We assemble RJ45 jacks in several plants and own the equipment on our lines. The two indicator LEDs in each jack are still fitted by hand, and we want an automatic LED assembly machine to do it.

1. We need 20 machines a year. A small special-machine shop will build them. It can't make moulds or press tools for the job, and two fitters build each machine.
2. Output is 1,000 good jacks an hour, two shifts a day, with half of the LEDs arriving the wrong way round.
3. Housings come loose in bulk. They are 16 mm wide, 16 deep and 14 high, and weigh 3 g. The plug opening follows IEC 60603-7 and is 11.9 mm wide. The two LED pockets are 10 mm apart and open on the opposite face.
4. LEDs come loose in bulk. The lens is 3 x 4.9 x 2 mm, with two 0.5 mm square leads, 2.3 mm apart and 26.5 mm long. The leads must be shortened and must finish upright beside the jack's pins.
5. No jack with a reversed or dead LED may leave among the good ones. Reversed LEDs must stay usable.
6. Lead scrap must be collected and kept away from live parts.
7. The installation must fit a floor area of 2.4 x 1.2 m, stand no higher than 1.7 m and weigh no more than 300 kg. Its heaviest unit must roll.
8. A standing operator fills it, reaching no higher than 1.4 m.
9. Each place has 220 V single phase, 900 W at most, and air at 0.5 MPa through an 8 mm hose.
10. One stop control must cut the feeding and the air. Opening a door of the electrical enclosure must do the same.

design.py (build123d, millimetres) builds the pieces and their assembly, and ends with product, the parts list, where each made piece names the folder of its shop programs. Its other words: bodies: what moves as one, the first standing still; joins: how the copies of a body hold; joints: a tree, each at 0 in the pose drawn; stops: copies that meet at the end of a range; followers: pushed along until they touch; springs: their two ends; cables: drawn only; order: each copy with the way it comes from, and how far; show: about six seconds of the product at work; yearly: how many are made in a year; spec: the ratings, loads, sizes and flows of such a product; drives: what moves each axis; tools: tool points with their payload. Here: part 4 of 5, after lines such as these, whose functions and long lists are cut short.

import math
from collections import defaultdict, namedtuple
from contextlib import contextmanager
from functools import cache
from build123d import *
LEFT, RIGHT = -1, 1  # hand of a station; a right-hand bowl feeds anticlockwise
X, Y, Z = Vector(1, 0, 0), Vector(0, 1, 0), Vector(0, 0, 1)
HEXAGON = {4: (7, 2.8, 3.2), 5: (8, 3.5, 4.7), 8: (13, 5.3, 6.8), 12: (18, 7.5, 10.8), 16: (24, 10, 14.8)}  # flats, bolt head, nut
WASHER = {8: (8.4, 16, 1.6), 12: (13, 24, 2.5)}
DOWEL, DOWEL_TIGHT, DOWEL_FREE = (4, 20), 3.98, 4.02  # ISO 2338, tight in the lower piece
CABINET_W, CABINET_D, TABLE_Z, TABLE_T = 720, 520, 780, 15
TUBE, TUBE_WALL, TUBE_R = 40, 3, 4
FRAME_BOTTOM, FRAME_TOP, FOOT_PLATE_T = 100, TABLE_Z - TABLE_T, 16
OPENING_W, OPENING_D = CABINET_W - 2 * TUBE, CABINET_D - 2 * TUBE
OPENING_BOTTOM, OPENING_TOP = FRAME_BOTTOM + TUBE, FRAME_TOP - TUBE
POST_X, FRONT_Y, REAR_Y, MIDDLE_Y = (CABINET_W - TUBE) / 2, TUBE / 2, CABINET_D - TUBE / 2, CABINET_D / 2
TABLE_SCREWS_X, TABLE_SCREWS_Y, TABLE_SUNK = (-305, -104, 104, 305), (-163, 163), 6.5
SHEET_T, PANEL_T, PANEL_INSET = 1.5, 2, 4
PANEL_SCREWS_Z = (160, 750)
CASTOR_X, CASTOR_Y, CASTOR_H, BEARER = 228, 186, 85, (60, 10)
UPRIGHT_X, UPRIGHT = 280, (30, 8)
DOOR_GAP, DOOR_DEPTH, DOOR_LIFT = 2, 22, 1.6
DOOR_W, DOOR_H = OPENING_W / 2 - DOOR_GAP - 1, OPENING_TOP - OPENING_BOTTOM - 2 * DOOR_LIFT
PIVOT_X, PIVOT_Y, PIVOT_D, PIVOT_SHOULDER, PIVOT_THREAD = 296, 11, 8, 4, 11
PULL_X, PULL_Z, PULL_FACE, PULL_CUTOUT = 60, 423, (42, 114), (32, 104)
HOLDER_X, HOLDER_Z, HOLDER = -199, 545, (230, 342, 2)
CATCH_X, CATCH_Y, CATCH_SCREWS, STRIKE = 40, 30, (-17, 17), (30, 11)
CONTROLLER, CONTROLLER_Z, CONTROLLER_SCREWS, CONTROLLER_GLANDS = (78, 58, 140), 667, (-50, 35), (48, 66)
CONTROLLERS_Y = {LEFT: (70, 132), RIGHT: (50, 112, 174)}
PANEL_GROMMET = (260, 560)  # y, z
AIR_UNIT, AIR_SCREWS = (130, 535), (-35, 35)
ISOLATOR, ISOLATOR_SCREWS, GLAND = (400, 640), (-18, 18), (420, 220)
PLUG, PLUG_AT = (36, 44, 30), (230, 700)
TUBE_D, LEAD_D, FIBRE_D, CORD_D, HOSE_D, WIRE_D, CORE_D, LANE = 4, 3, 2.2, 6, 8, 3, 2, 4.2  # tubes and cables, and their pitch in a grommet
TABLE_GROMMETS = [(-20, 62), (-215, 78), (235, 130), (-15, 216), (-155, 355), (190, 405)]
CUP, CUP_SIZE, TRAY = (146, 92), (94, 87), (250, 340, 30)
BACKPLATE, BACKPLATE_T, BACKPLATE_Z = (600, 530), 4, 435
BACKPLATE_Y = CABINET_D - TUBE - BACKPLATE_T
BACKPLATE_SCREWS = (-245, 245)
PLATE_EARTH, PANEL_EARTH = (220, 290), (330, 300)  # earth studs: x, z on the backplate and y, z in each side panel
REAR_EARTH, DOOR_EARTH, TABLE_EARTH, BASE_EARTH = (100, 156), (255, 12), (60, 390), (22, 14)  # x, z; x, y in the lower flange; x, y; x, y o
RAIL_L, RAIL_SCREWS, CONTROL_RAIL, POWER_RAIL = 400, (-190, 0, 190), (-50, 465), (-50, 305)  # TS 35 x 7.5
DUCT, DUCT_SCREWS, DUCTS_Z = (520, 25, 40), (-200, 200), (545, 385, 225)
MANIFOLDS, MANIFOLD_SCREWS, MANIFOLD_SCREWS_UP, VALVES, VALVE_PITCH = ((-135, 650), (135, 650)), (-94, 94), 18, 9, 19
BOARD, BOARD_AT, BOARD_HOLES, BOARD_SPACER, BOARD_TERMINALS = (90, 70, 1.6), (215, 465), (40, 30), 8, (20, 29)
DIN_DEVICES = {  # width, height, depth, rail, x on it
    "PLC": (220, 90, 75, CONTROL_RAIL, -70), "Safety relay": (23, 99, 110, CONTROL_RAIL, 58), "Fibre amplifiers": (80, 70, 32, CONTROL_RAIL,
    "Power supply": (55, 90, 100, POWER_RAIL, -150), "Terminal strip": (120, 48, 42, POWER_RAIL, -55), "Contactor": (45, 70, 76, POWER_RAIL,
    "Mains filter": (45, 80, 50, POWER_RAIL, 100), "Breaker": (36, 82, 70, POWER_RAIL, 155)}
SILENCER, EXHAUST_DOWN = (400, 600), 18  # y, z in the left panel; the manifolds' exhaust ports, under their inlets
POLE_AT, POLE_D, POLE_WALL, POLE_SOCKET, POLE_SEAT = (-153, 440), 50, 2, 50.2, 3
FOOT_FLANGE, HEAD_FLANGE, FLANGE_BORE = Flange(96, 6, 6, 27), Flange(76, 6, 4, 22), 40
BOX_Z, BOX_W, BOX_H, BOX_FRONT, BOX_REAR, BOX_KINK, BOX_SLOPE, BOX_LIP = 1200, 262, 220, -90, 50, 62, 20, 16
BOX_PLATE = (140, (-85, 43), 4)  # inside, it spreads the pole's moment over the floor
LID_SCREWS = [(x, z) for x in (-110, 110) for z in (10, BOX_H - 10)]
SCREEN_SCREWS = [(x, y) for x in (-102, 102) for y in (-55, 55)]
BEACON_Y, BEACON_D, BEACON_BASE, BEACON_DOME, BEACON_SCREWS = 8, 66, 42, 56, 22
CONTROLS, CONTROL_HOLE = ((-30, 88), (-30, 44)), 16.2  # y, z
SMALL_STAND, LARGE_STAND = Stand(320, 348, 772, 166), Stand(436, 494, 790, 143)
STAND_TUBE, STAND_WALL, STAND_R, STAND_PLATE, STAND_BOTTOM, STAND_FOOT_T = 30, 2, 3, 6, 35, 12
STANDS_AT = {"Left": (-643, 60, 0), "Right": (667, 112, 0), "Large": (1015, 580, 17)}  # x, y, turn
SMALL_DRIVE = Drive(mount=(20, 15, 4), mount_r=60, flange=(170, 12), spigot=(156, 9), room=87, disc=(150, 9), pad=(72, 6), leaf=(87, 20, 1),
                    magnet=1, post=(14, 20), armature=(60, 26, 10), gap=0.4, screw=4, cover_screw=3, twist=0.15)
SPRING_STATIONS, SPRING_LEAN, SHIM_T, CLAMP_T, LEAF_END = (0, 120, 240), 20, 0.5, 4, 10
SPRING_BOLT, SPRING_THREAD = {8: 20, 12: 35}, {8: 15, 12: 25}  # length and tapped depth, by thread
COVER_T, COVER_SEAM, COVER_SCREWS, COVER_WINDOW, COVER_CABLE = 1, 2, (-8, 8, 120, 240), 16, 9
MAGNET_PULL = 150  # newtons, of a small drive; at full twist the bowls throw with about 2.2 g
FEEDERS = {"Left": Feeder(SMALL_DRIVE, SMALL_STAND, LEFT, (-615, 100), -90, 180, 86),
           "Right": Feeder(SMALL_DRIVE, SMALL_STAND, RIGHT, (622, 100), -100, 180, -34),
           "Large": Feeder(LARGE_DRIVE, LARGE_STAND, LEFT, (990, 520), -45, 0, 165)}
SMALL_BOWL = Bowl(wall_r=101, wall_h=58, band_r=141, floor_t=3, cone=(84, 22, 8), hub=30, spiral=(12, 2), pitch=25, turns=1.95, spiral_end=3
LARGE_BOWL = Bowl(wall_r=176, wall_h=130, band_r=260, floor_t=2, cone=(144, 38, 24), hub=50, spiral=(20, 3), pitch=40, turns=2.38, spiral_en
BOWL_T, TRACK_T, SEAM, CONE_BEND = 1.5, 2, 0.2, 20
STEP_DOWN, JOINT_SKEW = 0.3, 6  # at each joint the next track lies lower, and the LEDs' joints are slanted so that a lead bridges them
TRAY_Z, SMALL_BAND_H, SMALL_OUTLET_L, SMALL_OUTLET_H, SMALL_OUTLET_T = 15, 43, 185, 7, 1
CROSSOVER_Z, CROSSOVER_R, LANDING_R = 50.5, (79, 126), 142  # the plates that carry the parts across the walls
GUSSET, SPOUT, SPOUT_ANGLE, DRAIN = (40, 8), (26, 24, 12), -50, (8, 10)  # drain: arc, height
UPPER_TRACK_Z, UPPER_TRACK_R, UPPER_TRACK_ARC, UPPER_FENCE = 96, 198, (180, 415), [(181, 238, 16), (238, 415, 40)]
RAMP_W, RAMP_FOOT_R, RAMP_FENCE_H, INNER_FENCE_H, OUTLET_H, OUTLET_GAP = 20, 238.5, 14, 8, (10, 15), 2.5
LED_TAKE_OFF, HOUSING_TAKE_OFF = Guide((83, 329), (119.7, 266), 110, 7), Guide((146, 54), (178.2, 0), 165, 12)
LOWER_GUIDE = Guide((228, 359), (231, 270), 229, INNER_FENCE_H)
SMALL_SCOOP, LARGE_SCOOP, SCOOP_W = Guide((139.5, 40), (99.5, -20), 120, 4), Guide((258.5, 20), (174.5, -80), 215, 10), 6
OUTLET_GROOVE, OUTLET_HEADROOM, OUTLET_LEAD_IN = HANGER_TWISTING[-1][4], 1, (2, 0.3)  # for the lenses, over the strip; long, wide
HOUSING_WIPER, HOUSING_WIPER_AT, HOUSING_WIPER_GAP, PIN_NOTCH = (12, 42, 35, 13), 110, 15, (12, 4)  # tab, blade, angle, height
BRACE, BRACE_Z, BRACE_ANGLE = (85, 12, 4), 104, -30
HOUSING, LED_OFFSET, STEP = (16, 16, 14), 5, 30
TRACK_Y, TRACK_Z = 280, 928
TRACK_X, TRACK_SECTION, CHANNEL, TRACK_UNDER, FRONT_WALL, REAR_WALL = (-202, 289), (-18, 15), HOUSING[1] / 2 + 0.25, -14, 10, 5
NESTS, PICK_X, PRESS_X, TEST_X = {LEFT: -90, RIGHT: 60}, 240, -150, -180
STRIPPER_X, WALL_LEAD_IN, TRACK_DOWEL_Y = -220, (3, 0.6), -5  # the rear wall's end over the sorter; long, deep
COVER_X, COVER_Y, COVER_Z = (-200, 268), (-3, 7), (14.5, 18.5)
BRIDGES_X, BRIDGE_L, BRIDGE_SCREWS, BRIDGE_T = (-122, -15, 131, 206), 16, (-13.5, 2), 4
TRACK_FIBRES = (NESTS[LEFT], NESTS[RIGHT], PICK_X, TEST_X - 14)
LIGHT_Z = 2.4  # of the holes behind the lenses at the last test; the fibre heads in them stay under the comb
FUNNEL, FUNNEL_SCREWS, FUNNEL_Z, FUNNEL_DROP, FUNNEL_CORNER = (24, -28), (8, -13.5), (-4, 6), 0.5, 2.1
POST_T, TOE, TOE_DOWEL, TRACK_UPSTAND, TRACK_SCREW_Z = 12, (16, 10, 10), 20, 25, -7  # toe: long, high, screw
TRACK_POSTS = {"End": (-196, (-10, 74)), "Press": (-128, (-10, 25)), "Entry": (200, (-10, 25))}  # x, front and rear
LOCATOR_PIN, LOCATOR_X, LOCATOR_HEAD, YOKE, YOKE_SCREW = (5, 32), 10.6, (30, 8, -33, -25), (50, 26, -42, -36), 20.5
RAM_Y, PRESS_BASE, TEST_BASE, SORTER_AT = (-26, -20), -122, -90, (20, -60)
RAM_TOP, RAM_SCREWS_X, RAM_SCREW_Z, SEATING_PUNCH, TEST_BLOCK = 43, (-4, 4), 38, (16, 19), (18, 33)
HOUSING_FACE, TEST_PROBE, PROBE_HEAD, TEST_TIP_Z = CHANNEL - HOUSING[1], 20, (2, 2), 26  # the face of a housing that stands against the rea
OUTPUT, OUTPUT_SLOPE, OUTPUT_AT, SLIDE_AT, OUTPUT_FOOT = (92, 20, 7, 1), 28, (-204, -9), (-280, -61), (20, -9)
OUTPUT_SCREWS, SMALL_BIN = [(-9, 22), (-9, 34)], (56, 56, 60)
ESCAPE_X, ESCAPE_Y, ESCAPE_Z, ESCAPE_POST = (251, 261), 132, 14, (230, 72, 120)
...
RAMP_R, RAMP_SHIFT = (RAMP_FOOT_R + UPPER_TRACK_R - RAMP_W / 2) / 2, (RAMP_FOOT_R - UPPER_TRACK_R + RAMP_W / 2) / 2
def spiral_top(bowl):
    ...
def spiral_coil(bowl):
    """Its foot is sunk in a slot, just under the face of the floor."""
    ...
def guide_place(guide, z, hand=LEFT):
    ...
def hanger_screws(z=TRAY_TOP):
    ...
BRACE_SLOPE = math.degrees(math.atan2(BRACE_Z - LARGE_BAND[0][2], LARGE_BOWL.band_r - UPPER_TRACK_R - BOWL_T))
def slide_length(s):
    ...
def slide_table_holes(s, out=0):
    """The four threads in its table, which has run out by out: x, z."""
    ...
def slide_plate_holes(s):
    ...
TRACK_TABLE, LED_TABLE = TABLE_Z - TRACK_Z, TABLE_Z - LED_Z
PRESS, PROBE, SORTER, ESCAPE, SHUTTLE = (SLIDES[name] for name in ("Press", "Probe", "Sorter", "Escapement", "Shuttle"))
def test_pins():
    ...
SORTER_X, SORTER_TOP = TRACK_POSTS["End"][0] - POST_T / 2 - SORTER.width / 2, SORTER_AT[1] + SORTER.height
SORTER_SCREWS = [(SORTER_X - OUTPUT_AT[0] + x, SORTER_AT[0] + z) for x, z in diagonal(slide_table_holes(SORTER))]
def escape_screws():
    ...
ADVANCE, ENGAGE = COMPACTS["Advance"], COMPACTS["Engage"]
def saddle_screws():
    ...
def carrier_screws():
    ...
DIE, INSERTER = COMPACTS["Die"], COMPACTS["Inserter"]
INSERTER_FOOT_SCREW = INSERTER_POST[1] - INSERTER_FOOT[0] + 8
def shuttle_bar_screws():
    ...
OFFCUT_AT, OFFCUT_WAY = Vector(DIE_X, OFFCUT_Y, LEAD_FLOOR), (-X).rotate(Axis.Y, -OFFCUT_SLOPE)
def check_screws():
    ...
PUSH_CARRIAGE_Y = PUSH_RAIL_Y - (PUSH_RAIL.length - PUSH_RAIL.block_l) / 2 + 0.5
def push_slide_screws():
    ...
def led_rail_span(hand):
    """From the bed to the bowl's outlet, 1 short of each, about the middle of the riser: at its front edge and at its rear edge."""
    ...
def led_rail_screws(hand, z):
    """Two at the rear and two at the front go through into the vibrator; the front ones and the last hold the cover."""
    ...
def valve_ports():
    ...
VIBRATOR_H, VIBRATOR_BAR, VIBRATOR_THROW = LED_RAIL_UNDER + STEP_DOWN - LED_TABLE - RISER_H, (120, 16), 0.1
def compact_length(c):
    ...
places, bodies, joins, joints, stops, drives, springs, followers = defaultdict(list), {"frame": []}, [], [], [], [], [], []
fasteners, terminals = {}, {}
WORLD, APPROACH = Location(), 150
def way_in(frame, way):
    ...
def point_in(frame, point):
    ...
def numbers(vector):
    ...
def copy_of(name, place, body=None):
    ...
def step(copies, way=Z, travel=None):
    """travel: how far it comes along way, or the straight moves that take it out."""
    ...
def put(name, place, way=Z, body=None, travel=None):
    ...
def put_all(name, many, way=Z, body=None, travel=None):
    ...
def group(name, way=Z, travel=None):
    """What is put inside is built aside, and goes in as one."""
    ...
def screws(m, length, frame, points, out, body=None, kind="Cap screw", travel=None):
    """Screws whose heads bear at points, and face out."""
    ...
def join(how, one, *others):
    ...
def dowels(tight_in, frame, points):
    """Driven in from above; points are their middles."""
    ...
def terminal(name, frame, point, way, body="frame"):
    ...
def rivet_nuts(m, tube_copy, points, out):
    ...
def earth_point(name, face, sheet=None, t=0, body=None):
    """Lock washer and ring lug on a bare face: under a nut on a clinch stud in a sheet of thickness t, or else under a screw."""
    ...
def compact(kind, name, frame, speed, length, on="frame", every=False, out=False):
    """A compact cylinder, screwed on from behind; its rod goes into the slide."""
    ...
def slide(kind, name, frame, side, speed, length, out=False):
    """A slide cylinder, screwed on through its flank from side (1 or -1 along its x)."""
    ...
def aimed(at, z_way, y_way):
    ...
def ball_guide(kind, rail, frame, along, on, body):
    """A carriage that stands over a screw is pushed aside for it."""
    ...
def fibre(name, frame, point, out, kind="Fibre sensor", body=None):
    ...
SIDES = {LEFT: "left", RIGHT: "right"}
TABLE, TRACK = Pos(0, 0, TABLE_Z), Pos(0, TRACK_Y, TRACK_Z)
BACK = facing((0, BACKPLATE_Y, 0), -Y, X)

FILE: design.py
def cabinet():
    top, bottom = FRAME_TOP - TUBE / 2, FRAME_BOTTOM + TUBE / 2
    with group("cabinet frame"):  # MIG welded, then powder coated
        low = [put("Front bottom rail", Pos(0, FRONT_Y, bottom))]
        front = [put("Front post", aimed((hand * POST_X, FRONT_Y, POST_MIDDLE), hand * X, -hand * Y), hand * X) for hand in (LEFT, RIGHT)]
        high = [put("Front top rail", Pos(0, FRONT_Y, top))]
        sides = [[put(name, Pos(hand * POST_X, MIDDLE_Y, z) * Rot(0, 0, 90), Y) for name, z in (("Side bottom rail", bottom), ("Side top rail", top))] for hand in (LEFT, RIGHT)]
        rear = [put("Rear post", facing((hand * POST_X, REAR_Y, POST_MIDDLE), out, Z), Y) for hand, out in ((LEFT, Y), (RIGHT, X))]
        low.append(put("Rear bottom rail", Pos(0, REAR_Y, bottom), Y))
        high.append(put("Rear top rail", Pos(0, REAR_Y, top), Y))
        for k in (0, 1):
            join("weld", front[k], low[0], high[0], *sides[k])
            join("weld", rear[k], low[1], high[1], *sides[k])
        for post in front + rear:
            at = places[post[:-2]][int(post[-1]) - 1].position
            join("weld", put("Cabinet foot plate", Pos(at.X, at.Y, FRAME_BOTTOM), -Z), post)
        for hand in (LEFT, RIGHT):
            join("weld", put("Castor bearer", Pos(hand * CASTOR_X, MIDDLE_Y, FRAME_BOTTOM), -Z), *low)
            join("weld", put("Upright", facing((hand * UPRIGHT_X, BACKPLATE_Y + BACKPLATE_T, BACKPLATE_Z), -Y, X), Y), low[1], high[1])
        floor = put("Floor panel", Pos(0, MIDDLE_Y, OPENING_BOTTOM - TUBE_R))
        join("weld", floor, *low, sides[0][0], sides[1][0])
    for k, hand in enumerate((LEFT, RIGHT)):
        for post, y in ((front[k], FRONT_Y), (rear[k], REAR_Y)):
            rivet_nuts(4, post, [(hand * CABINET_W / 2, y, z) for z in PANEL_SCREWS_Z], hand * X)
        rivet_nuts(4, rear[k], [(hand * POST_X, CABINET_D, z) for z in PANEL_SCREWS_Z], Y)
        rivet_nuts(6, sides[k][1], [(hand * POST_X, MIDDLE_Y + y, FRAME_TOP) for y in TABLE_SCREWS_Y], Z)
        rivet_nuts(6, high[k], [(x, (FRONT_Y, REAR_Y)[k], FRAME_TOP) for x in TABLE_SCREWS_X], Z)
        rivet_nuts(6, low[0], [(hand * PIVOT_X, PIVOT_Y, OPENING_BOTTOM)], Z)
        rivet_nuts(6, high[0], [(hand * PIVOT_X, PIVOT_Y, OPENING_TOP)], -Z)
    for k, (x, y) in enumerate((x, y) for x in (-POST_X, POST_X) for y in (FRONT_Y, REAR_Y)):
        with group(f"cabinet foot {k + 1}", -Z, 40):
            step([copy_of("Foot pad", Pos(x, y, 0)), copy_of("Foot stem", Pos(x, y, 0))])
            put("Nut M16", Pos(x, y, FRAME_BOTTOM - HEXAGON[16][2]), travel=50)
    put_all("Castor", [Pos(hand * CASTOR_X, MIDDLE_Y + y, FRAME_BOTTOM - BEARER[1]) * Rot(0, 0, 180) for hand in (LEFT, RIGHT) for y in (-CASTOR_Y, CASTOR_Y)], -Z, travel=14)

    with group("backplate", -Y):
        backplate = put("Backplate", BACK * Pos(0, BACKPLATE_Z, 0))
        earth_point("backplate", BACK * Pos(*PLATE_EARTH, 0), backplate, BACKPLATE_T)
        rails = {at: put("DIN rail", BACK * Pos(*at, 0), -Y) for at in (CONTROL_RAIL, POWER_RAIL)}
        screws(4, 6, BACK, [(x0 + x, z, 1) for x0, z in rails for x in RAIL_SCREWS], Z, kind="Button screw")
        put_all("Wire duct", [BACK * Pos(0, z, 0) for z in DUCTS_Z], -Y)
        screws(4, 6, BACK, [(x, z, 1.5) for x in DUCT_SCREWS for z in DUCTS_Z], Z, kind="Button screw")
        put_all("Valve manifold", [BACK * Pos(*at, 0) for at in MANIFOLDS], -Y)
        screws(4, 30, BACK, [(x0 + x, z + MANIFOLD_SCREWS_UP, 25) for x0, z in MANIFOLDS for x in MANIFOLD_SCREWS], Z)
        for name, (*_, rail, x) in DIN_DEVICES.items():
            join("snap", put(name, BACK * Pos(rail[0] + x, rail[1], 0), -Y), rails[rail])
        board = BACK * Pos(*BOARD_AT, 0)
        put_all("Board spacer", [board * Pos(q) for q in board_holes()], -Y)
        put("Tester board", board * Pos(0, 0, BOARD_SPACER), -Y)
        screws(3, 14, board, board_holes(BOARD_SPACER + BOARD[2]), Z)
    screws(6, 12, BACK, [(x, BACKPLATE_Z + z, 0) for x in (-UPRIGHT_X, UPRIGHT_X) for z in BACKPLATE_SCREWS], Z)
    doors()

    for hand, side in SIDES.items():
        wall = facing((hand * CABINET_W / 2, MIDDLE_Y, POST_MIDDLE), hand * X, hand * Y)
        with group(f"{side} panel", hand * X):
            sheet = put(f"{side.title()} panel", wall)
            earth_point(f"{side} panel", wall * Pos(on_side(hand, *PANEL_EARTH)) * Rot(180, 0, 0), sheet, PANEL_T)
            put_all("Feeder controller", [wall * Pos(on_side(hand, y, CONTROLLER_Z, PANEL_T)) for y in CONTROLLERS_Y[hand]], hand * X)
            screws(4, 8, wall, [on_side(hand, y, CONTROLLER_Z + z) for y in CONTROLLERS_Y[hand] for z in CONTROLLER_SCREWS], -Z, kind="Button screw")
            join("snap", put("Panel bushing", wall * Pos(on_side(hand, *PANEL_GROMMET, PANEL_T)), hand * X), sheet)
            if hand == LEFT:
                put("Exhaust silencer", wall * Pos(on_side(hand, *SILENCER, PANEL_T)), -X)
                put("Gland nut", wall * Pos(on_side(hand, *SILENCER, -5)), X)
            else:
                put("Air unit", wall * Pos(on_side(hand, *AIR_UNIT, PANEL_T)), X)
                put("Isolator", wall * Pos(on_side(hand, *ISOLATOR, PANEL_T)), X)
                screws(4, 8, wall, [on_side(hand, AIR_UNIT[0] + y, AIR_UNIT[1]) for y in AIR_SCREWS] + [on_side(hand, ISOLATOR[0], ISOLATOR[1] + z) for z in ISOLATOR_SCREWS], -Z, kind="Button screw")
                put("Mains gland", wall * Pos(on_side(hand, *GLAND, PANEL_T)), X)
                put("Gland nut", wall * Pos(on_side(hand, *GLAND, -5)), -X)
        screws(4, 12, wall, [(x, z - POST_MIDDLE, PANEL_T) for x in about(CABINET_D - TUBE) for z in PANEL_SCREWS_Z], Z, kind="Button screw")
    wall = facing((0, CABINET_D, POST_MIDDLE), Y, -X)
    with group("rear panel", Y):
        earth_point("rear panel", facing((REAR_EARTH[0], CABINET_D, REAR_EARTH[1]), -Y, X), put("Rear panel", wall), SHEET_T)
    screws(4, 12, wall, [(x, z - POST_MIDDLE, SHEET_T) for x in about(CABINET_W - TUBE) for z in PANEL_SCREWS_Z], Z, kind="Button screw")
    with group("table"):
        table = put("Table plate", TABLE)
        earth_point("table", facing((*TABLE_EARTH, FRAME_TOP), -Z, X))
    screws(6, 25, TABLE * Pos(0, 0, -TABLE_SUNK), table_screws(), Z)
    for bushing_copy in put_all("Table bushing", [TABLE * Pos(*at, 0) for at in TABLE_GROMMETS]):
        join("snap", bushing_copy, table)
    return table


def door_swing(proud):
    """How far a door opens, until its face meets the round corner of the post."""
    corner = Vector(OPENING_W / 2 + TUBE_R - PIVOT_X, PIVOT_Y - TUBE_R)
    return round(180 - math.degrees(math.asin((PIVOT_Y + proud + TUBE_R) / corner.length) + math.atan2(corner.Y, corner.X)), 1)


def doors():
    for hand, side in SIDES.items():
        name, pivot = f"{side} door", Vector(hand * PIVOT_X, PIVOT_Y, 0)
        catch = put("Door catch", Pos(hand * CATCH_X, CATCH_Y, OPENING_TOP), -Z, travel=20)
        screws(3, 8, WORLD, [(hand * CATCH_X + x, CATCH_Y, OPENING_TOP - 3) for x in CATCH_SCREWS], -Z)
        terminal(f"{side} door switch", WORLD, (hand * CATCH_X, 2 * CATCH_Y - DOOR_DEPTH, OPENING_TOP - 9), Y)
        put("Door washer", Pos(pivot + Z * OPENING_BOTTOM), travel=10)
        with group(name, -Y):
            leaf = put(f"{side.title()} door", Pos(hand * DOOR_X, 0, DOOR_Z), body=name)
            strike = put("Strike plate", facing((hand * CATCH_X, DOOR_DEPTH, DOOR_Z + DOOR_H / 2 - SHEET_T), -Y, X), Y, name)
            join("weld", strike, leaf)  # from inside the pan, so that the face which meets the catch stays flat
            earth_point(name, facing((hand * DOOR_EARTH[0], DOOR_EARTH[1], DOOR_Z - DOOR_H / 2 + SHEET_T), Z, hand * X), leaf, SHEET_T, name)
            join("snap", put("Door pull", facing((hand * PULL_X, 0, PULL_Z), -Y, X), -Y, name), leaf)
            if hand == LEFT:
                join("glue", put("Sheet holder", facing((HOLDER_X, 0, HOLDER_Z), -Y, X), -Y, name), leaf)
        put("Door pivot", Pos(pivot + Z * OPENING_BOTTOM), travel=[Z * 20, Y * 80, Z * 700])
        put("Door pivot", facing(pivot + Z * OPENING_TOP, -Z), travel=[Z * -20, Y * 80, Z * APPROACH])
        joints.append({"name": name, "type": "hinge", "on": "frame", "moves": name, "at": numbers(pivot + Z * DOOR_Z), "axis": [0, 0, hand],
                       "range": [0, door_swing(HOLDER[2] * (hand == LEFT))], "holds_by": [catch, strike]})
        stops.append({"joint": name, "at": 0, "between": [strike, catch]})


def screen_column():
    foot, box = TABLE * Pos(*POLE_AT, 0), Pos(*POLE_AT, BOX_Z)
    with group("pole"):  # TIG welded
        flanges = [put("Foot flange", foot)]
        pole = put("Pole", foot * Pos(0, 0, FOOT_FLANGE.t - POLE_SEAT))
        join("weld", pole, *flanges, put("Head flange", box * Rot(180, 0, 0)))
    for hand in (LEFT, RIGHT):
        screws(6, 16, foot, [q for q in square(FOOT_FLANGE.reach, FOOT_FLANGE.t) if q[0] * hand > 0], Z, travel=[Z * 250, X * hand * APPROACH])
    with group("screen box"):
        shell_copy = put("Screen box", box)
        join("press", shell_copy, *put_all("Clinch nut", [box * facing((x, BOX_REAR - SHEET_T, z), -Y) for x, z in LID_SCREWS], -Y, travel=5))
        join("weld", put("Box floor plate", box * Pos(0, 0, SHEET_T), X, travel=BOX_W), shell_copy)
        join("weld", shell_copy, put("Box left side", box * facing((-BOX_W / 2, 0, 0), X, Y), -X), put("Box right side", box * facing((BOX_W / 2 - SHEET_T, 0, 0), X, Y), X))
        lamp = box * Pos(0, BEACON_Y, BOX_H)
        step([copy_of("Beacon base", lamp), copy_of("Beacon dome", lamp)])
        screws(4, 8, lamp, beacon_screws(-SHEET_T), -Z, travel=[Z * -30, Y * APPROACH])
    screws(4, 10, box, square(HEAD_FLANGE.reach, SHEET_T + BOX_PLATE[2]), Z, travel=[Z * 40, Y * APPROACH])
    for name, (y, z) in zip(("Selector switch", "Stop button"), CONTROLS):
        control = box * facing((BOX_W / 2, y, z), X)
        put(name, control, X, travel=35)
        put("Nut M16x1", control * Pos(0, 0, -SHEET_T - 8), -X, travel=32)
        terminal(name.lower(), control, (0, 0, -30), -Z)
    face = box * SCREEN_PLANE.location
    display = [copy_of("Touch panel", face), copy_of("Touch glass", face)]
    step(display, SCREEN_PLANE.z_dir)
    join("glue", *display)
    screws(3, 6, face, [(x, y, -SHEET_T) for x, y in SCREEN_SCREWS], -Z)
    terminal("touch panel", face, (0, -20, -26), -Z)
    terminal("beacon", lamp, (0, 0, 0), -Z)
    lid = box * facing((0, BOX_REAR + SHEET_T, 0), -Y, X)
    put("Box lid", lid, Y)
    screws(3, 6, lid, LID_SCREWS, -Z, kind="Button screw")


def stand(name):
    s, (x, y, turn) = FEEDERS[name].stand, STANDS_AT[name]
    frame, size, reach = Pos(x, y, 0) * Rot(0, 0, turn), "Small" if s is SMALL_STAND else "Large", (s.frame - STAND_TUBE) / 2
    corners = [Rot(0, 0, 90 * k) for k in range(4)]
    with group(f"{name.lower()} stand"):  # MIG welded, then powder coated
        top = put(f"{name} stand top", frame * Pos(0, 0, s.height))
        legs = put_all(f"{size} stand leg", [frame * c * Pos(reach, reach, s.height - STAND_PLATE - leg_length(s) / 2) * Rot(0, 90, 0) for c in corners], -Z)
        join("weld", top, *legs)
        for z in (s.height - STAND_PLATE - STAND_TUBE / 2, s.rail_z):
            for k, c in enumerate(corners):
                join("weld", put(f"{size} stand rail", frame * c * Pos(0, reach, z), way_in(frame * c, Y)), legs[k], legs[(k + 1) % 4])
        for plate, leg in zip(put_all("Stand foot plate", [frame * c * Pos(reach, reach, STAND_BOTTOM) for c in corners], -Z), legs):
            join("weld", plate, leg)
        for k, c in enumerate(corners):
            with group(f"{name.lower()} stand foot {k + 1}", -Z, 40):
                put("Stand foot", frame * c * Pos(reach, reach, 0))
                put("Nut M12", frame * c * Pos(reach, reach, STAND_BOTTOM - HEXAGON[12][2]), travel=50)
    join("snap", put("Stand bushing", frame * Pos(on_stand(name, bond_hole(FEEDERS[name])) + Z * s.height)), top)


def bowl_drive(name):
    f, body = FEEDERS[name], f"{name.lower()} bowl"
    d, size = f.drive, "Small" if f.drive is SMALL_DRIVE else "Large"
    under = -d.flange[1] - d.spigot[1]
    base = Pos(*f.at, f.stand.height + d.mount[1] - under) * Rot(0, 0, f.turn)
    disc = base * Pos(0, 0, d.room) * Rot(180, 0, 0)
    seats = [base * spring_plane(d, f.hand, station).location for station in SPRING_STATIONS]
    pitch, grip = d.leaf[2] + SHIM_T, pack_t(d) + CLAMP_T
    bolt = SPRING_BOLT[d.bolt]
    with group(f"{name.lower()} drive"):
        put(f"{name} drive base", base)
        put_all(f"{size} rubber mount", [base * Pos(q) for q in mount_points(d, f.hand, under - d.mount[1])], -Z)
        earth_point(f"{name.lower()} drive", base * facing(base_earth(f), Z, X * math.copysign(1, base_earth(f).X)))
        put_all(f"{size} magnet post", [base * Pos(q) for q in magnet_screws(d, d.pad[1])])
        motor = [copy_of(f"{size} magnet", base * Pos(0, 0, d.pad[1] + d.post[1])), copy_of(f"{size} armature", disc * Pos(0, 0, d.pad[1]), body)]
        step(motor)
        screws(d.screw, 35 if d.screw == 4 else 100, base, magnet_screws(d, d.pad[1] + d.post[1] + 4 * d.magnet), Z)
        leaves = []
        for k in range(d.leaves):
            leaves += put_all(f"{size} leaf", [seat * Pos(0, 0, k * pitch) for seat in seats], body=None if k else body)
            for leaf, seat in zip(leaves[-len(seats):], seats):
                lower, upper = (numbers(point_in(seat, (0, y, k * pitch + d.leaf[2] / 2))) for y in (-LEAF_END, d.centres + LEAF_END))
                springs.append({"copy": leaf, "from": ["frame", lower], "to": [body, upper]})
            if k < d.leaves - 1:
                put_all(f"{size} shim", [seat * Pos(0, y, k * pitch + d.leaf[2]) for seat in seats for y in (0, d.centres)])
        put_all(f"{size} spring clamp", [seat * Pos(0, 0, pack_t(d)) for seat in seats])
        for seat in seats:
            screws(d.bolt, bolt, seat, [(0, 0, grip)], Z, kind="Bolt")
        put(f"{name} top disc", disc, body=body)
        screws(d.screw, 16 if d.screw == 4 else 25, disc, armature_screws(d, d.screw + 1 - d.disc[1]), -Z, body)
        for seat in seats:
            put(f"{size} spring clamp", seat * Pos(0, d.centres, -CLAMP_T), way_in(seat, -Z), body, 5)
            screws(d.bolt, bolt, seat, [(0, d.centres, -CLAMP_T)], -Z, body, "Bolt")
        cover, outward = put(f"{name} drive cover", base), polar(1, f.cable)
        join("snap", put("Cover grommet", base * facing(polar(d.spigot[0] / 2 + COVER_T, f.cable, cover_cable_z(d)), outward), way_in(base, outward), travel=6), cover)
        for angle in cover_screws(f):
            screws(d.cover_screw, 2 * d.cover_screw, base, [polar(d.spigot[0] / 2 + COVER_T, angle, -d.spigot[1] / 2)], polar(1, angle), kind="Button screw")
    m = d.mount[2]
    put_all(f"Lock nut M{m}", [base * facing(q, -Z) for q in mount_points(d, f.hand, under - d.mount[1] - STAND_PLATE)], -Z, travel=15)
    earth_point(f"{name.lower()} stand", base * facing(stand_earth(f) + Z * (under - d.mount[1] - STAND_PLATE), -Z, X * math.copysign(1, bond_hole(f).X)))
    for end, z in (("in", under - d.mount[1] - STAND_PLATE), ("out", d.pad[1])):
        terminal(f"{name.lower()} bond {end}", base, (bond_hole(f).X, bond_hole(f).Y, z), Z)
    terminal(f"{name.lower()} magnet", base, (math.copysign(21 * d.magnet, polar(1, f.cable).X), 0, d.pad[1] + d.post[1] + 4 * d.magnet), -Z)
    terminal(f"{name.lower()} magnet exit", base, polar(d.spigot[0] / 2, f.cable, cover_cable_z(d)), polar(1, f.cable))
    joints.append({"name": body, "type": "hinge", "on": "frame", "moves": body, "at": numbers(base.position + Z * d.room / 2), "axis": [0, 0, f.hand], "range": [-d.twist, d.twist], "flexes": leaves[0]})
    torque = round(MAGNET_PULL * d.magnet ** 2 * math.tan(math.radians(SPRING_LEAN)) * d.leaf_r / 1000, 1)
    drives.append({"joint": body, "by": motor, "rated": torque / 2, "peak": torque, "speed": round(2 * math.pi * 100 / d.magnet * d.twist)})


def bowl(name):
    f, body = FEEDERS[name], f"{name.lower()} bowl"
    b, size = (SMALL_BOWL, "Small") if f.drive is SMALL_DRIVE else (LARGE_BOWL, "Large")
    frame, out = Pos(*f.at, f.stand.height + drive_height(f.drive)), -f.hand * X

    def weld(piece, place, *to, way=Z):
        copy = put(piece, frame * place, way, body)
        join("weld", copy, *to)
        return copy

    def flat(z):
        """A flat piece, turned over for the right hand."""
        return Pos(0, 0, z) * Rot(0, 180 * (f.hand == RIGHT), 0)

    with group(body):  # TIG welded, its guides trimmed to sample parts, then painted
        floor = weld(f"{size} bowl floor", flat(b.floor_t / 2))
        weld(f"{size} cone", Pos(0, 0, b.floor_t), floor, weld(f"{size} hub", WORLD if b is SMALL_BOWL else Pos(0, 0, b.floor_t), floor))
        wall = weld(f"{name} bowl wall", WORLD, floor)
        weld(f"{name} spiral", WORLD, wall, floor)
        if b is SMALL_BOWL:
            tray = weld("Small tray", flat(TRAY_Z + TRACK_T / 2), wall)
            weld("Small scoop", flat(TRAY_TOP + SMALL_SCOOP.high / 2), tray, way=polar(1, 90 + 100 * f.hand))
            weld("LED take-off", guide_place(LED_TAKE_OFF, CROSSOVER_Z, f.hand), weld("Small outer track", flat(CROSSOVER_Z - TRACK_T / 2), wall))
            band = weld(f"{name} band", WORLD, tray)
            with group(f"{name.lower()} outlet", out):  # spot welded
                outlet = put("Small outlet", frame * facing((0, SMALL_OUTLET_Y, SMALL_OUTLET_Z), Z, out), body=body)
                weld("Outlet strip", Pos(0, LED_Y - f.at[1], 0) * flat(SMALL_OUTLET_Z + LEAD_FLOOR / 2), outlet)
                weld("Outlet lid", Pos(0, LED_Y - f.at[1], 0) * flat(SMALL_TRACK_Z + OUTLET_HEADROOM + SMALL_OUTLET_T / 2), outlet)
            join("weld", outlet, band, wall)
            root = math.sqrt(b.band_r ** 2 - (SMALL_OUTLET_Y - 10 - TRACK_T / 2) ** 2)
            weld("Outlet gusset", aimed(out * root + Vector(0, SMALL_OUTLET_Y - 10 - f.hand * TRACK_T / 2, SMALL_OUTLET_Z - SMALL_OUTLET_T), f.hand * Y, Z), outlet, band, way=-Z)
            if f.hand == RIGHT:
                weld("Drain spout", Rot(0, 0, SPOUT_ANGLE) * Pos(b.band_r, 0, TRAY_TOP), band, way=polar(1, SPOUT_ANGLE))
                join("press", put("Drain plug", frame * Rot(0, 0, SPOUT_ANGLE) * Pos(0, 0, TRAY_TOP), polar(1, SPOUT_ANGLE), body, 40), band)
            hand_points = [Vector(-f.hand * q.X, q.Y, q.Z) for q in hanger_screws()]
            with group(f"{name.lower()} hanger"):  # fitted after painting
                hanger = put(f"{name} LED hanger", frame, body=body)
                join("press", hanger, *put_all("Heat-set insert", [frame * facing(q, -Z) for q in hand_points], -Z, body, 6))
            screws(3, 6, frame * Pos(0, 0, -TRACK_T), hand_points, -Z, body, "Button screw")
        else:
            r, climb = b.wall_r - BOWL_T - SEAM, math.degrees(math.atan2(b.pitch, 2 * math.pi * spiral_coil(b)[0]))
            high = spiral_top(b) - b.pitch * (HOUSING_WIPER_AT - b.spiral_end) / 360 + HOUSING_WIPER_GAP
            weld("Housing wiper", Rot(0, 0, HOUSING_WIPER_AT - 90) * Pos(0, r, high) * Rot(0, -climb, 0) * Pos(HOUSING_WIPER[0] / 2, 0, 0), wall)
            weld("Large scoop", flat(b.floor_t + LARGE_SCOOP.high / 2), floor, way=polar(1, -60))
            band = weld("Large band", WORLD, floor)
            lower = weld("Lower track", Pos(0, 0, LARGE_TRACK_Z), band)
            weld("Lower inner fence", guide_place(LOWER_GUIDE, LARGE_TRACK_Z), lower)
            weld("Lower fence", Pos(0, 0, LARGE_TRACK_Z), lower)
            outlet = weld("Large outlet", facing((0, -LARGE_OUTLET_R, LARGE_TRACK_Z), Z, -X) * Rot(0, 0, 180) * Pos(-LARGE_OUTLET_L, 0, 0), lower, band)
            weld("Outlet cover", Pos(-LARGE_OUTLET_L, -LARGE_OUTLET_R, LARGE_TRACK_Z + OUTLET_H[1]), outlet)
            upper = weld("Upper track", Pos(0, 0, UPPER_TRACK_Z), wall)
            weld("Housing take-off", guide_place(HOUSING_TAKE_OFF, UPPER_TRACK_Z), upper)
            weld("Upper inner fence", Pos(0, 0, UPPER_TRACK_Z), upper)
            fence = weld("Upper fence", Pos(0, 0, UPPER_TRACK_Z - TRACK_T), upper)
            weld("Bowl brace", Rot(0, 0, BRACE_ANGLE) * Pos(UPPER_TRACK_R + BOWL_T, 0, BRACE_Z) * Rot(0, BRACE_SLOPE, 0), fence, band, way=polar(1, BRACE_ANGLE, 1).normalized())
            ramp = weld("Ramp", Pos(RAMP_SHIFT, 0, LARGE_TRACK_Z), upper, lower)
            for piece in ("Ramp fence", "Ramp inner fence"):
                weld(piece, Pos(RAMP_SHIFT, 0, LARGE_TRACK_Z), ramp)
    m, seat = f.drive.bolt, b.floor_t + b.cone[2] + BOWL_T
    put(f"Washer M{m}", frame * Pos(0, 0, seat), body=body)
    screws(m, 25 if m == 8 else 50, frame, [(0, 0, seat + WASHER[m][2])], Z, body)


def toe_down(frame, x, span, table):
    screws(5, 20, frame, [(x, y, table + TOE[1]) for y in toe_screws(span)], Z)

def housing_line(table):
    for name, (x, span) in TRACK_POSTS.items():
        with group(f"{name.lower()} post"):
            post = put(f"{name} post", TRACK * Pos(x, 0, 0))
            if name == "Press":
                dowels(post, TRACK, [(x, TRACK_DOWEL_Y, TRACK_UNDER)])
                slide("Press", "seating press", TRACK * aimed((PRESS_X, RAM_Y[1] + PRESS.height, PRESS_BASE), Z, -Y), 1, 100, 35, out=True)
            if name == "End":
                slide("Probe", "light test", TRACK * aimed((TEST_X, RAM_Y[1] + PROBE.height, TEST_BASE), Z, -Y), -1, 100, 25, out=True)
                slide("Sorter", "sorter", TRACK * aimed((SORTER_X, *SORTER_AT), Y, Z), 1, 200, 25)
        toe_down(TRACK, x, span, TRACK_TABLE)
        dowels(table, TRACK, [(x, span[1] + TOE_DOWEL, TRACK_TABLE)])
    with group("track"):
        put("Housing track", TRACK)
        for hand, x in NESTS.items():
            name, nest = f"{SIDES[hand]} locator", TRACK * Pos(x, 0, 0)
            with group(name, -Z):
                head = put("Locator head", nest * Pos(0, 0, LOCATOR_HEAD[2]), body=name)
                join("press", head, *put_all("Locator pin", [nest * Pos(u, 0, LOCATOR_HEAD[2]) for u in about(2 * LOCATOR_X)], -Z, name))
            put("Locator yoke", nest, -Z)
            screws(4, 35, nest, [(u, 0, YOKE[2]) for u in about(2 * YOKE_SCREW)], -Z)
            compact("Locator", name, nest * aimed((0, 0, YOKE[2]), Z, -hand * X), 100, 40, every="other")
            put("Funnel guide", TRACK * Pos(INSERTERS[hand], 0, 0))
            screws(3, 16, TRACK, [(INSERTERS[hand] + u, FUNNEL_SCREWS[1], FUNNEL_Z[1]) for u in about(2 * FUNNEL_SCREWS[0])], Z)
            fibre(f"{SIDES[hand]} light", TRACK, (TEST_X + hand * LED_OFFSET, TRACK_SECTION[1], LIGHT_Z), Y)
        with group("track cover"):
            put("Track cover", TRACK)
            put_all("Cover bridge", [TRACK * Pos(x, 0, 0) for x in BRIDGES_X])
            screws(3, 8, TRACK, [(x, BRIDGE_SCREWS[1], COVER_Z[1] + BRIDGE_T) for x in BRIDGES_X], Z)
            for k, x in enumerate(TRACK_FIBRES):
                fibre(f"track sensor {k + 1}", TRACK, (x, BRIDGE_SCREWS[1], COVER_Z[1]), Z)
        screws(4, 20, TRACK, [(x, BRIDGE_SCREWS[0], COVER_Z[1] + BRIDGE_T) for x in BRIDGES_X], Z)
        with group("chute"):  # TIG welded
            start = TRACK * Pos(CHUTE_START, 0, 0)
            floor = put("Chute floor", start)
            rear = put("Chute rear side", start, Y)
            join("weld", floor, rear, put("Chute front side", start, -Y), put("Chute stay", TABLE * Pos(STAY_SCREW, TRACK_Y, 0), -Z))
            join("weld", put("Chute cover", start), rear)
        screws(3, 10, TRACK, [(x, 0, TRACK_UNDER + 3.8) for x in CHUTE_SCREWS], -Z)
    screws(5, 20, TRACK, [(x, TRACK_UPSTAND, TRACK_SCREW_Z) for x, _ in TRACK_POSTS.values()], Y)
    screws(6, 12, TABLE, [(STAY_SCREW, TRACK_Y, TRACK_T)], Z)
    for name, s, x, base, head in (("seating press", PRESS, PRESS_X, PRESS_BASE, "Seating punch"), ("light test", PROBE, TEST_X, TEST_BASE, "Test block")):
        station = TRACK * Pos(x, 0, 0)
        with group(name, -Y):
            put("Press ram" if s is PRESS else "Test ram", station, body=name)
            tool = put(head, station, Y, name)
            screws(3, 12, station, [(u, RAM_Y[0], RAM_SCREW_Z) for u in RAM_SCREWS_X], -Y, name, "Button screw")
            if s is PROBE:
                join("press", tool, *put_all("Test probe", [station * Pos(u, v, TEST_TIP_Z) for u, v, _ in test_pins()], -Z, name))
                terminal("test probes", station, (*test_pins()[1][:2], TEST_TIP_Z + TEST_PROBE), Z, name)
        screws(s.screw, 12, station, [(u, RAM_Y[0], base + z) for u, z in diagonal(slide_table_holes(s, s.stroke))], -Y, name, "Button screw")
    join("rests", put("Small bin", TABLE * Pos(TRACK_X[0] - 2 - SMALL_BIN[0] / 2, TRACK_Y, 0), -X), table)
    for foot, (x, z), base, m, holes, body in (("Output foot", SLIDE_AT, TRACK_TABLE, 4, OUTPUT_SCREWS, None), ("Sorter foot", OUTPUT_AT, SORTER_TOP, SORTER.screw, SORTER_SCREWS, "sorter")):
        with group(foot.lower(), -Y if body else Z):  # spot welded
            angle = put(foot, TRACK * Pos(x, 0, base), body=body)
            join("weld", angle, put("Output chute", TRACK * Pos(x, 0, z) * Rot(0, -OUTPUT_SLOPE, 0) * Rot(0, 0, 180), -Y, body))
        screws(m, 8, TRACK, [(x + u, y, base + TRACK_T) for u, y in holes], Z, body)


def comb_transfer(table):
    frame, saddle, comb = TRACK * Pos(COMB_X, 0, 0), "comb advance", "comb engage"
    beam = frame * Pos(0, COMB_RAIL_Y, COMB_BEAM_Z[1])
    with group("comb slides"):
        put("Comb beam", beam)
        ball_guide("Long", LONG_RAIL, beam * Pos(LONG_RAIL_X, 0, 0) * Rot(0, 0, -90), [x - LONG_RAIL_X for x in CARRIAGES_X], None, saddle)
        put("Comb saddle", frame, body=saddle)
        screws(3, 10, frame * Pos(0, 0, -CARRIAGE_SUNK), saddle_screws(), Z, saddle)
        for x in CROSS_RAILS_X:
            ball_guide("Cross", CROSS_RAIL, frame * Pos(x, mid(SADDLE_Y), SADDLE_Z[1]), [CROSS_CARRIAGE_Y - mid(SADDLE_Y)], saddle, comb)
        put("Comb carrier", frame, body=comb)
        screws(3, 10, frame * Pos(0, 0, -CARRIAGE_SUNK), carrier_screws(), Z, comb)
        rear = SADDLE_Y[1] + ENGAGE_BRACKET[1]
        put("Engage bracket", frame * Pos(0, SADDLE_Y[1], 0), Y, saddle)
        screws(4, 16, frame, [(x, rear, mid(SADDLE_Z)) for x in ENGAGE_SCREWS], Y, saddle)
        for name, x, side, nose in zip(("Comb end post", "Comb cylinder post"), COMB_POSTS_X, (-1, 1), (-COMB_SLIDE_L / 2 - ADVANCE.stroke, COMB_SLIDE_L / 2)):
            with group(name.lower(), side * X):
                put(name, frame * Pos(x, 0, 0))
                put("Shock absorber", frame * facing((nose, SHOCK_Y, mid(SADDLE_Z)), side * X), side * X)
                put("Nut M8x1", frame * facing((x - side * POST_T / 2, SHOCK_Y, mid(SADDLE_Z)), -side * X), -side * X)
            screws(5, 20, frame, [(x + side * POST_T / 2, COMB_RAIL_Y + y, mid(COMB_BEAM_Z)) for y in BEAM_SCREWS], side * X)
        compact("Advance", saddle, frame * aimed((COMB_ENDS[1] + POST_T, COMB_RAIL_Y, mid(SADDLE_Z)), -X, -Z), 200, 60, every="other")
        compact("Engage", comb, frame * aimed((0, rear, mid(CARRIER_Z)), -Y, X), 150, 45, on=saddle, every="other")
    for x in COMB_POSTS_X:
        toe_down(frame, x, COMB_POST_Y, TRACK_TABLE)
    dowels(table, frame, [(x, COMB_POST_Y[1] + TOE_DOWEL, TRACK_TABLE) for x in COMB_POSTS_X])
    put("Comb", frame, body=comb)
    screws(4, 12, frame, [(x, y, FINGER_Z[1]) for x, y in COMB_SCREWS], Z, comb)

    x, arm = ESCAPE_POST[0] + POST_T / 2, TRACK * Pos(mid(ESCAPE_X), 0, 0)
    put("Escapement post", TRACK * Pos(x, 0, 0))
    toe_down(TRACK, x, ESCAPE_POST[1:], TRACK_TABLE)
    slide("Escapement", "escapement", TRACK * aimed((ESCAPE_X[0] - ESCAPE.height, ESCAPE_Y, ESCAPE_Z + ESCAPE.width / 2), -Y, X), -1, 200, 30)
    with group("escapement arm"):
        put("Escapement arm", arm, body="escapement")
        put("Stop blade", arm, -Y, "escapement")
        screws(3, 16, arm, [(0, STOP_Y[0], z) for z in STOP_SCREWS_Z], -Y, "escapement")
    screws(ESCAPE.screw, 16, arm, [(FINGER[0] / 2, y, z) for y, z in escape_screws()], X, "escapement")


def led_unit(hand, table):
    side, unit = SIDES[hand], Pos(INSERTERS[hand], LED_Y, LED_Z)
    die, pad, probe, gate, shuttle, inserter, rail = (f"{side} {name}" for name in ("die", "pad", "polarity head", "gate", "shuttle", "inserter", "rail"))

    def out(x, y=0, z=0):
        return Vector(hand * x, y, z)

    station = unit * Pos(out(DIE_X))
    base_top = LED_TABLE + DIE_BASE[3]
    with group(die, -Y):
        put("Die base", station * Pos(0, 0, LED_TABLE))
        compact("Die", die, station * aimed((0, DIE_Y, base_top + compact_length(DIE)), Z, -hand * X), 100, 50, every="other")
        with group(f"{die} shoe"):
            shoe = put("Die shoe", station * Pos(0, 0, SHOE_Z[0]), body=die)
            join("press", shoe, *put_all("Die bush", [station * Pos(0, y, SHOE_Z[0]) for y in PILLARS_Y], body=die))  # over a mandrel, which keeps their bores to size
            put("Lead punch", station * Pos(0, 0, SHOE_Z[1]), body=die)
            screws(3, 12, station, [(x, DIE_Y, SHOE_Z[1] + PUNCH_FOOT[1]) for x in PUNCH_SCREWS], Z, die)
            pad_spring = put("Pad spring", station * Pos(0, PAD_Y, SHOE_Z[1]), body=pad)
            pin = put("Pressure pad", station * Pos(0, PAD_Y, 0), body=pad)
            clip = put("E-clip", station * Pos(0, PAD_Y, SHOE_Z[0] - 0.6), -X, pad, 12)
            join("snap", clip, pin)
        put_all("Guide pillar", [station * Pos(0, y, base_top - PILLAR_SEAT) for y in PILLARS_Y])
        screws(5, 12, station, [(0, y, LED_TABLE + 5.5) for y in PILLARS_Y], -Z)
        returns = put_all("Die spring", [station * Pos(0, y, SHOE_Z[1]) for y in PILLARS_Y])
    screws(5, 16, station, [(x, y, base_top - 5.5) for x, y in DIE_BASE_SCREWS], Z)
    dowels(table, station, [(x, y, LED_TABLE) for x, y in DIE_BASE_DOWELS])
    for spring, y in zip(returns, PILLARS_Y):
        springs.append({"copy": spring, "from": [die, numbers(point_in(station, (0, y, SHOE_Z[1])))], "to": ["frame", numbers(point_in(station, (0, y, BED_Z[0])))]})
    springs.append({"copy": pad_spring, "from": [die, numbers(point_in(station, (0, PAD_Y, SHOE_Z[1])))], "to": [pad, numbers(point_in(station, (0, PAD_Y, PAD_COLLAR[1])))]})
    joints.append({"name": pad, "type": "slide", "on": die, "moves": pad, "at": numbers(point_in(station, (0, PAD_Y, SHOE_Z[1]))), "axis": [0, 0, 1], "range": [-PAD_TRAVEL, 0]})

    with group(probe):
        put("Bed leg", unit * Pos(out(LEG_X)))
        slide("Probe", probe, unit * aimed(out(PROBE_X, *PROBE_BASE), Z, Y), -hand, 100, 25)
        head = unit * Pos(out(PROBE_X, 0, PROBE_BASE[1] + slide_length(PROBE) + 1 + PROBE.plate))
        with group(f"{probe} block"):
            holder = put("Polarity block", head, body=probe)
            join("press", holder, *put_all("Polarity probe", [head * Pos(x, y, -4) for x, y in PROBES], body=probe))
        screws(3, 12, head, [(x, PROBE_BASE[0] + y, PROBE_BLOCK[3] - 5) for x, y in slide_plate_holes(PROBE)], Z, probe)
        terminal(f"{side} probes", head, (*PROBES[1], -4), -Z, probe)
    toe_down(unit, hand * LEG_X, LEG_Y, LED_TABLE)
    with group(f"{side} bed"):
        dowels(put(f"{side.title()} LED bed", unit), unit, [out(x, y, BED_Z[0] + DOWEL[1] / 2) for x, y in HOLD_DOWELS])
        put("Inserter tie", unit * Pos(out(mid(TIE_X), 0, mid(TIE_Z))), -hand * X)
        screws(4, 16, unit, [out(TIE_X[0], y, mid(TIE_Z)) for y in TIE_SCREWS_Y], -hand * X)
        fibre(f"{side} bed sensor", unit, out(*BED_FIBRE, BED_Z[0]), -Z, "Bed sensor")
        with group(f"{side} stop screw", -Y):
            screws(4, 12, unit, [(0, PUSH_SLIDE[2] + INSERTER.stroke + HEXAGON[4][1], STOP_Z)], -Y, kind="Bolt")
            put("Nut M4", unit * facing((0, BED_NOSE[1], STOP_Z), -Y), Y)
    screws(5, 16, unit, [out(DIE_X, y, BED_Z[1] - 5.5) for y in PILLARS_Y], Z)
    screws(5, 20, unit, [out(LEG_X, y, BED_Z[1] - 5.5) for y in LEG_SCREWS_Y], Z)
    put("Reject gate", unit * Pos(out(GATE_X)), body=gate)
    flat = unit if hand == RIGHT else unit * Pos(0, 0, sum(HOLD_DOWN[2])) * Rot(0, 180, 0)
    anvil = put("Hold down plate", flat)  # its edge is ground to stand 0.05 from the punch, on its dowels
    put("Test cover", flat)
    screws(4, 12, unit, [out(x, y, HOLD_DOWN[2][1]) for x, y in HOLD_SCREWS + TEST_COVER_SCREWS], Z, kind="Button screw")
    put_all("Check bar", [unit * Pos(out(x, 0, BED_Z[1])) for x in CHECK_BARS_X])
    put(f"{side.title()} check leaf", unit)
    screws(3, 8, unit, [out(x, y, BED_Z[1] + CHECK_BAR[1] + CHECK_PAWLS.t) for x, y in check_screws()], Z, kind="Button screw")
    followers.append({"joint": pad, "between": [pin, anvil], "toward": 1})
    stops.extend([{"joint": pad, "at": 0, "between": [clip, shoe]}, {"joint": pad, "at": -PAD_TRAVEL, "between": [pin, shoe]}])

    riser = unit * Pos(out(mid(RISER_X), 0, LED_TABLE))
    put("Riser", riser)
    screws(6, 60, riser, [(x, 0, RISER_H - 18) for x in RISER_SCREWS], Z)
    seat = riser * Pos(0, 0, RISER_H) * Rot(0, 0, 180 * (hand == LEFT))
    parts = [copy_of("Vibrator body", seat), copy_of("Vibrator bar", seat, rail)]
    step(parts)
    screws(4, 12, seat, [(x, y, 6) for x, y in VIBRATOR_SCREWS], Z)
    terminal(f"{side} vibrator", seat, (0, -hand * LED_RAIL_W / 2, 28), -hand * Y)
    line = unit * Pos(out(mid(RISER_X), 0, STEP_DOWN))
    put(f"{side.title()} LED rail", line, body=rail)
    put(f"{side.title()} rail cover", line * Pos(0, 0, BED_Z[1]), body=rail)
    heads = [out(*q) for q in led_rail_screws(hand, BED_Z[1] + RAIL_COVER_T)]
    screws(3, 16, line * Pos(0, 0, -RAIL_COVER_T), heads[:2], Z, rail)
    screws(3, 20, line, heads[2:4], Z, rail)
    screws(3, 8, line, heads[4:], Z, rail)
    fibre(f"{side} rail sensor", line, out(led_rail_span(hand)[1] - RAIL_FIBRE[0], RAIL_FIBRE[1], LED_RAIL_UNDER), -Z, "Rail sensor", rail)
    joints.append({"name": rail, "type": "slide", "on": "frame", "moves": rail, "at": numbers(line.position), "axis": [-hand, 0, 0], "range": [-VIBRATOR_THROW, VIBRATOR_THROW]})
    drives.append({"joint": rail, "by": parts, "rated": 4, "peak": 8, "speed": round(2 * math.pi * 100 * VIBRATOR_THROW)})

    slide("Shuttle", shuttle, unit * aimed(out(SHUTTLE_X, BED_Y[0], BED_Z[1] + SHUTTLE.width / 2), hand * X, Y), -hand, 200, 30, out=True)
    with group(shuttle):
        put(f"{side.title()} shuttle bar", unit, body=shuttle)
        put(f"{side.title()} pawl leaf", unit, -Z, shuttle)
        screws(3, 6, unit, [out(x, mid(SHUTTLE_BEAM[2:]), SHUTTLE_BAR_Z[0] - FEED_PAWLS.t) for x in PAWL_SCREWS], -Z, shuttle, "Button screw")
    screws(SHUTTLE.screw, 12, unit, [out(x, BED_Y[0] + SHUTTLE.height + 5, z) for x, z in shuttle_bar_screws()], Y, shuttle)

    with group(inserter, -Y):
        put("Inserter beam", unit)
        ball_guide("Pusher", PUSH_RAIL, unit * Pos(0, PUSH_RAIL_Y, INSERTER_BEAM[2]), [PUSH_CARRIAGE_Y - PUSH_RAIL_Y], None, inserter)
        put("Inserter slide", unit, body=inserter)
        screws(3, 20, unit * Pos(0, 0, -PUSH_SUNK), push_slide_screws(), Z, inserter)
        put("Pusher", unit, body=inserter)
        screws(3, 14, unit, [(0, y, PUSH_SLIDE[4] + PUSHER[1]) for y in PUSHER_SCREWS], Z, inserter)
        put("Inserter post", unit, -Y)
        screws(4, 20, unit, [(x, INSERTER_POST[1], mid(INSERTER_BEAM[1:])) for x in INSERTER_BEAM_SCREWS], -Y)
    screws(4, 16, unit, [out(mid(TIE_X), INSERTER_POST[1] + 4.5, mid(TIE_Z))], -Y)
    screws(6, 25, unit, [(x, INSERTER_FOOT_SCREW, LED_TABLE + INSERTER_FOOT[1]) for x in INSERTER_SCREWS], Z)
    dowels(table, unit, [(x, INSERTER_FOOT_SCREW, LED_TABLE) for x in INSERTER_DOWELS])
    put(f"{side.title()} gate bracket", unit * facing((0, INSERTER_POST[1], AXIS_Z), -Y, X), -Y)
    face = INSERTER_POST[1] - BRACKET_T
    compact("Inserter", inserter, unit * aimed((0, face, AXIS_Z), Y, -hand * X), 200, 90, every=True)
    compact(f"{side.title()} gate", gate, unit * aimed(out(GATE_X, face, AXIS_Z), Y, hand * X), 200, 60, every=hand == LEFT, out=True)
    join("rests", put("Reject bin", unit * Pos(out(mid(REJECT_BIN[0]), mid(REJECT_BIN[1]), LED_TABLE)), -Y, travel=250), table)
    join("rests", put("Small bin", unit * Pos(out(*OFFCUT_BIN, LED_TABLE)), travel=[Z * 6, X * -hand * 32, Y * -250]), table)


table_copy = cabinet()
housing_line(table_copy)
comb_transfer(table_copy)
for unit_hand in (LEFT, RIGHT):
    led_unit(unit_hand, table_copy)
screen_column()
join("rests", put("Parts cup", TABLE * Pos(*CUP, 0), -Y), table_copy)
for feeder in ("Large", "Left", "Right"):
    stand(feeder)
    bowl_drive(feeder)
    bowl(feeder)
tray_copy = put("Parts tray", Pos(*STANDS_AT["Left"][:2], SMALL_STAND.rail_z + STAND_TUBE / 2), -Y, travel=400)
join("rests", tray_copy, "Small stand rail-5", "Small stand rail-7")
put("Mains plug", Pos(*PLUG_AT, 0))


# ---------------------------------------------------------------- tubes and cables

BLUE_TUBE, BLACK_LEAD, GREY_LEAD, EARTH_LEAD, CLEAR_HOSE = "#4aa0e6 plastic", "black rubber", "#d8d8d4 plastic", "#78b428 plastic", "#e6eaee plastic"
LANES = [Vector()] + [polar(ring_k * LANE, k * 60 / ring_k) for ring_k in (1, 2, 3) for k in range(6 * ring_k)]  # places in a bushing
PANEL_LANES = [polar(9, angle) for angle in range(0, 360, 72)]
GROMMET_USERS = [["left inserter", "right inserter", "left shuttle", "right shuttle"],
                 ["left gate", "left polarity head", "left probes", "left bed sensor", "left rail sensor"],
                 ["right gate", "right polarity head", "right probes", "right bed sensor", "right rail sensor"],
                 ["left die", "right die", "left locator", "right locator", "track sensor 1", "track sensor 2"],
                 ["sorter", "light test", "seating press", "test probes", "track sensor 4", "right light", "left light"],
                 ["comb advance", "comb engage", "escapement", "track sensor 3"]]
VIA = {  # x, y, z and the direction there
    "left shuttle": [(-110, 100, 975, X - Y), (-45, 66, 915, -Z)], "right shuttle": [(80, 100, 965, -X - Y), (-5, 70, 900, -Z)],
    "left polarity head": [(-210, 125, 825, -Y - Z)], "right polarity head": [(175, 143, 850, X), (215, 135, 835, X - Z)],
    "left polarity head switches": [(-185, 160, 800, -Y), (-188, 122, 800, -Y)], "right polarity head switches": [(155, 165, 800, -Y), (172, 141, 800, X), (205, 135, 805, X)],
    "left probes": [(-180, 213, 840, -Z), (-178, 160, 800, -Y)], "right probes": [(153, 213, 840, -Z), (150, 172, 801, -Y), (172, 148, 801, X), (205, 140, 806, X)],
    "left bed sensor": [(-185, 226, 850, -Z), (-185, 170, 795, -Y), (-188, 128, 797, -Y)], "right bed sensor": [(155, 226, 850, -Z), (155, 175, 796, -Y), (172, 150, 796, X), (205, 142, 800, X)],
    "sorter switches": [(-228, 286, 868, -X - Z), (-232, 322, 845, Y), (-215, 392, 830, Y), (-170, 385, 820, X - Y)],
    "left rail sensor": [(-392, 205, 880, -Y), (-355, 160, 872, X - Y), (-260, 120, 850, X - Y - Z)], "right rail sensor": [(399, 205, 880, -Y), (355, 165, 872, -X), (275, 150, 850, -X - Z)],
    "left locator": [(-30, 250, 850, -Y - Z)], "right locator": [(0, 250, 850, -Y - Z)],
    "track sensor 1": [(-65, 262, 990, X - Y), (-30, 238, 920, -Z)], "track sensor 2": [(35, 262, 990, -X - Y), (0, 238, 920, -Z)],
    "track sensor 3": [(222, 310, 995, Y - X), (180, 385, 920, -Z)], "track sensor 4": [(-185, 310, 990, Y), (-165, 350, 920, -Z)], "test probes": [(-175, 305, 1010, Y), (-155, 350, 920, -Z)],
    "sorter": [(-215, 392, 830, Y), (-170, 385, 820, X - Y)], "comb engage": [(125, 400, 935, X), (170, 402, 870, -Z)], "escapement": [(172, 395, 935, -Z)]}
LOW_Z, FRONT_OF_PLATE = 705, 380  # the looms run under the table, and down in front of the backplate
cables = []


def wire(d, finish, *points):
    """Points are (body, place, direction), or (x, y, z, direction) on the frame."""
    points = [q if len(q) == 3 else ("frame", Vector(q[:3]), q[3]) for q in points]
    cables.append({"d": d, "finish": finish, "through": [[body, numbers(at), numbers(way.normalized())] for body, at, way in points]})


def into(point):
    return (point[0], point[1], -point[2])


def ledge(name, k, of, high=True):
    """Terminal k in a row on the upper or lower ledge of a rail device."""
    w, h, deep, (x0, z), x = DIN_DEVICES[name]
    return ("frame", Vector(x0 + x + (k + 0.5) * (w - 4) / of - (w - 4) / 2, BACKPLATE_Y - 0.7 * deep, z + (0.39 if high else -0.39) * h), -Y)


def down_to(end):
    """Down in front of the backplate, and into a terminal or port."""
    body, at, _ = end
    return [(at.X, min(FRONT_OF_PLATE, at.Y - 48), at.Z + 35, -Z), (body, at, Y)]


def link(d, finish, one, other):
    """From terminal to terminal, in a bow in front of the devices."""
    middle = (one[1] + other[1]) / 2
    wire(d, finish, one, (middle.X, FRONT_OF_PLATE - 35, middle.Z, other[1] - one[1]), into(other))


def through_table(at):
    return [(at.X, at.Y, TABLE_Z + 8, -Z), (at.X, at.Y, TABLE_Z - TABLE_T - 5, -Z)]


def through_side(hand, lane):
    at = Vector(0, PANEL_GROMMET[0] + PANEL_LANES[lane].X, PANEL_GROMMET[1] + PANEL_LANES[lane].Y)
    return [(hand * (CABINET_W / 2 + x), at.Y, at.Z, -hand * X) for x in (10, -12)]


def tooling_lines():
    axes = sorted((name[:-2] for name in terminals if name.endswith(" A")), key=lambda name: terminals[f"{name} A"][1].X)
    ports = [("frame", point_in(BACK * Pos(*at, 0), q), -Y) for at in MANIFOLDS for q in valve_ports()]
    sensors = [name for name in terminals if "sensor" in name]
    probes = [name for name in terminals if name.endswith("probes")]
    for at, users in zip(TABLE_GROMMETS, GROMMET_USERS):
        lanes = (Vector(at) + lane for lane in LANES)
        for name in users:
            if name in axes:
                k = axes.index(name)
                lines = [(f"{name} A", TUBE_D, BLUE_TUBE, ports[2 * k]), (f"{name} B", TUBE_D, BLUE_TUBE, ports[2 * k + 1]), (f"{name} switches", LEAD_D, GREY_LEAD, ledge("PLC", k, 24))]
            elif name in sensors:
                lines = [(name, FIBRE_D, BLACK_LEAD, ledge("Fibre amplifiers", sensors.index(name), len(sensors)))]
            elif name.endswith(" light"):
                lines = [(name, FIBRE_D, BLACK_LEAD, board_terminal(0 if name.startswith("left") else 2, -1))]
            else:
                lines = [(name, LEAD_D, GREY_LEAD, board_terminal(probes.index(name), 1))]
            for k, (start, d, finish, end) in enumerate(lines):
                via = [(x, y + LANE * k, z + LANE * k, way) for x, y, z, way in VIA.get(start) or VIA.get(name, ())]
                wire(d, finish, terminals[start], *via, *through_table(next(lanes)), *down_to(end))


def offcut_hoses():
    """Never flatter than the hole in the bed."""
    for hand, axis in INSERTERS.items():
        side, mouth = Vector(hand * OFFCUT_WAY.X, 0, OFFCUT_WAY.Z), Vector(axis + hand * OFFCUT_AT.X, LED_Y + OFFCUT_Y, LED_Z + OFFCUT_AT.Z)
        wire(HOSE_D, CLEAR_HOSE, *[(*(mouth + side * down), side) for down in (OFFCUT_SEAT, 60)], (axis + hand * OFFCUT_BIN[0], LED_Y + OFFCUT_BIN[1] + 18, TABLE_Z + SMALL_BIN[2] + 10, -Z))


def board_terminal(k, row):
    return ("frame", Vector(BOARD_AT[0] + (k - 1) * BOARD_TERMINALS[0], BACKPLATE_Y - BOARD_SPACER - BOARD[2], BOARD_AT[1] + row * BOARD_TERMINALS[1]), -Y)
